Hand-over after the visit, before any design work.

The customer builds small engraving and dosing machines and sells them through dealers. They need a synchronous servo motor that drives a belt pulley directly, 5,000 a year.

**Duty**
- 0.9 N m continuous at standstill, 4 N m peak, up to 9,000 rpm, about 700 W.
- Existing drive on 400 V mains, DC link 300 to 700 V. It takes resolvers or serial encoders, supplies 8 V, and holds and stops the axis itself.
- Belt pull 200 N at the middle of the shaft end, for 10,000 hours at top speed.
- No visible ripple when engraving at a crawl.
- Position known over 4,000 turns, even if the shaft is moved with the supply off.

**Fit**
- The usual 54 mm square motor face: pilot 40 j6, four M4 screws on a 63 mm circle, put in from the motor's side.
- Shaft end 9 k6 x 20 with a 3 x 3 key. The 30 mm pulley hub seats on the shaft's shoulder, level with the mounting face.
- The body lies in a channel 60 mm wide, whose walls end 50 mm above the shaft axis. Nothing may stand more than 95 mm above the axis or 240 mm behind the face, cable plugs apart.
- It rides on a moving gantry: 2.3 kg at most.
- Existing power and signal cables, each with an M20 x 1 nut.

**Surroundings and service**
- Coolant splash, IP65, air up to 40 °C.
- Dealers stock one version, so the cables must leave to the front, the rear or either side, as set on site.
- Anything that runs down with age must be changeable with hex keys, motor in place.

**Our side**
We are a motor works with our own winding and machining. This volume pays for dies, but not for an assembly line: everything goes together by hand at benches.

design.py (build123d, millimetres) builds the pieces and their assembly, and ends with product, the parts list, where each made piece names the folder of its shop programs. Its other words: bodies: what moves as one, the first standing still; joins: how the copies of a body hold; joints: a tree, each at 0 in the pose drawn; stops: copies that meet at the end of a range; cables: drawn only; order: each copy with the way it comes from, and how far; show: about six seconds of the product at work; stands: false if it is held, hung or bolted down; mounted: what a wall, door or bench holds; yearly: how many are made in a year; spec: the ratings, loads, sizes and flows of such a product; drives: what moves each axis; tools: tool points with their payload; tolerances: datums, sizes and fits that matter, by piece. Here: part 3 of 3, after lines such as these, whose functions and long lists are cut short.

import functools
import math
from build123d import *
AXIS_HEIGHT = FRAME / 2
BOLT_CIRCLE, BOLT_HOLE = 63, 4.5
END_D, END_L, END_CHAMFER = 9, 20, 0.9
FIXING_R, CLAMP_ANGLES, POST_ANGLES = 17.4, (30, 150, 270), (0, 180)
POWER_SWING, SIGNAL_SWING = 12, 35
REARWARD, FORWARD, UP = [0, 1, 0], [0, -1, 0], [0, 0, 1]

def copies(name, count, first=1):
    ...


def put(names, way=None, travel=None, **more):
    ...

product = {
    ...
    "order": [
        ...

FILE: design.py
        # Commutation: direct current from U to V locks the rotor. With its plug on the test set, the resolver's stator is turned until sine is zero and cosine
        #   at its positive peak, 60 degrees either way at most, and clamped. The final test writes what is left of the offset into the board's memory.
        put(copies("Resolver clamp", len(CLAMP_ANGLES)), REARWARD, 40), put(copies("Resolver screw", len(CLAMP_ANGLES)), REARWARD, 42),
        put("@board", REARWARD, 38), put(copies("Board screw", 2), REARWARD, 44), put("Resolver plug-1", REARWARD, 22),  # the board comes programmed
        put(["Power lead bush-1", "Signal lead bush-1"], UP, 10), put(copies("Base gasket", 2), UP, 8), put("Box base-1", UP, 10), put(copies("Base screw", 4), UP, 15),
        put("Winding socket-1", UP, 10), put("Socket screw-1", UP, 12),  # the winding's five crimped leads are latched into it
        put("Lid gasket-1", UP, 10), put("Power plug-1", [1, 0, 0], 8),
        put("Earth lug-1", UP, 10), put("Earth washer-1", UP, 10), put("Earth screw-1", UP, 10),
        put("Signal plug-1", REARWARD, 22),  # it is passed down its bush first
        put("@lid", UP, 15), put(copies("Lid screw", 3, first=2), UP, 12), put("Lid screw-1", path=[[0, 0, 12], [20, 0, 0]]),  # under the signal connector's barrel
        put("Cell plug-1", REARWARD, 22), put("@cover", REARWARD, 20), put(copies("Cover screw", 4), REARWARD, 20), put("Rating plate-1", [1, 0, 0], 5),
    ],
    "show": [
        {"move": {"signal swivel": 180 - SIGNAL_SWING}, "seconds": 0.8}, {"move": {"power swivel": 90 - POWER_SWING}, "seconds": 0.6},
        {"move": {"shaft": 180}, "seconds": 0.7}, {"move": {"shaft": -90}, "seconds": 0.7}, {"move": {"shaft": 1080}, "seconds": 2.2, "steady": True},
        {"move": {"power swivel": 0}, "seconds": 0.6}, {"move": {"signal swivel": 0}, "seconds": 0.8},
    ],
    "stands": False,
    "mounted": ["Flange-1"],
    "spec": {
        "grams": 2000, "volts": 400, "watts": 700, "ip": 65,  # volts: the mains of the outside drive, whose inverter feeds the winding
        "mates": [["Flange-1", f"PCD {BOLT_CIRCLE}"]],
        "loads": [{"joint": "shaft", "newton_metres": 4}, {"on": "Shaft-1", "newtons": 200, "way": [0, 0, -1], "at": [0, -END_L / 2, AXIS_HEIGHT]}],
    },
}
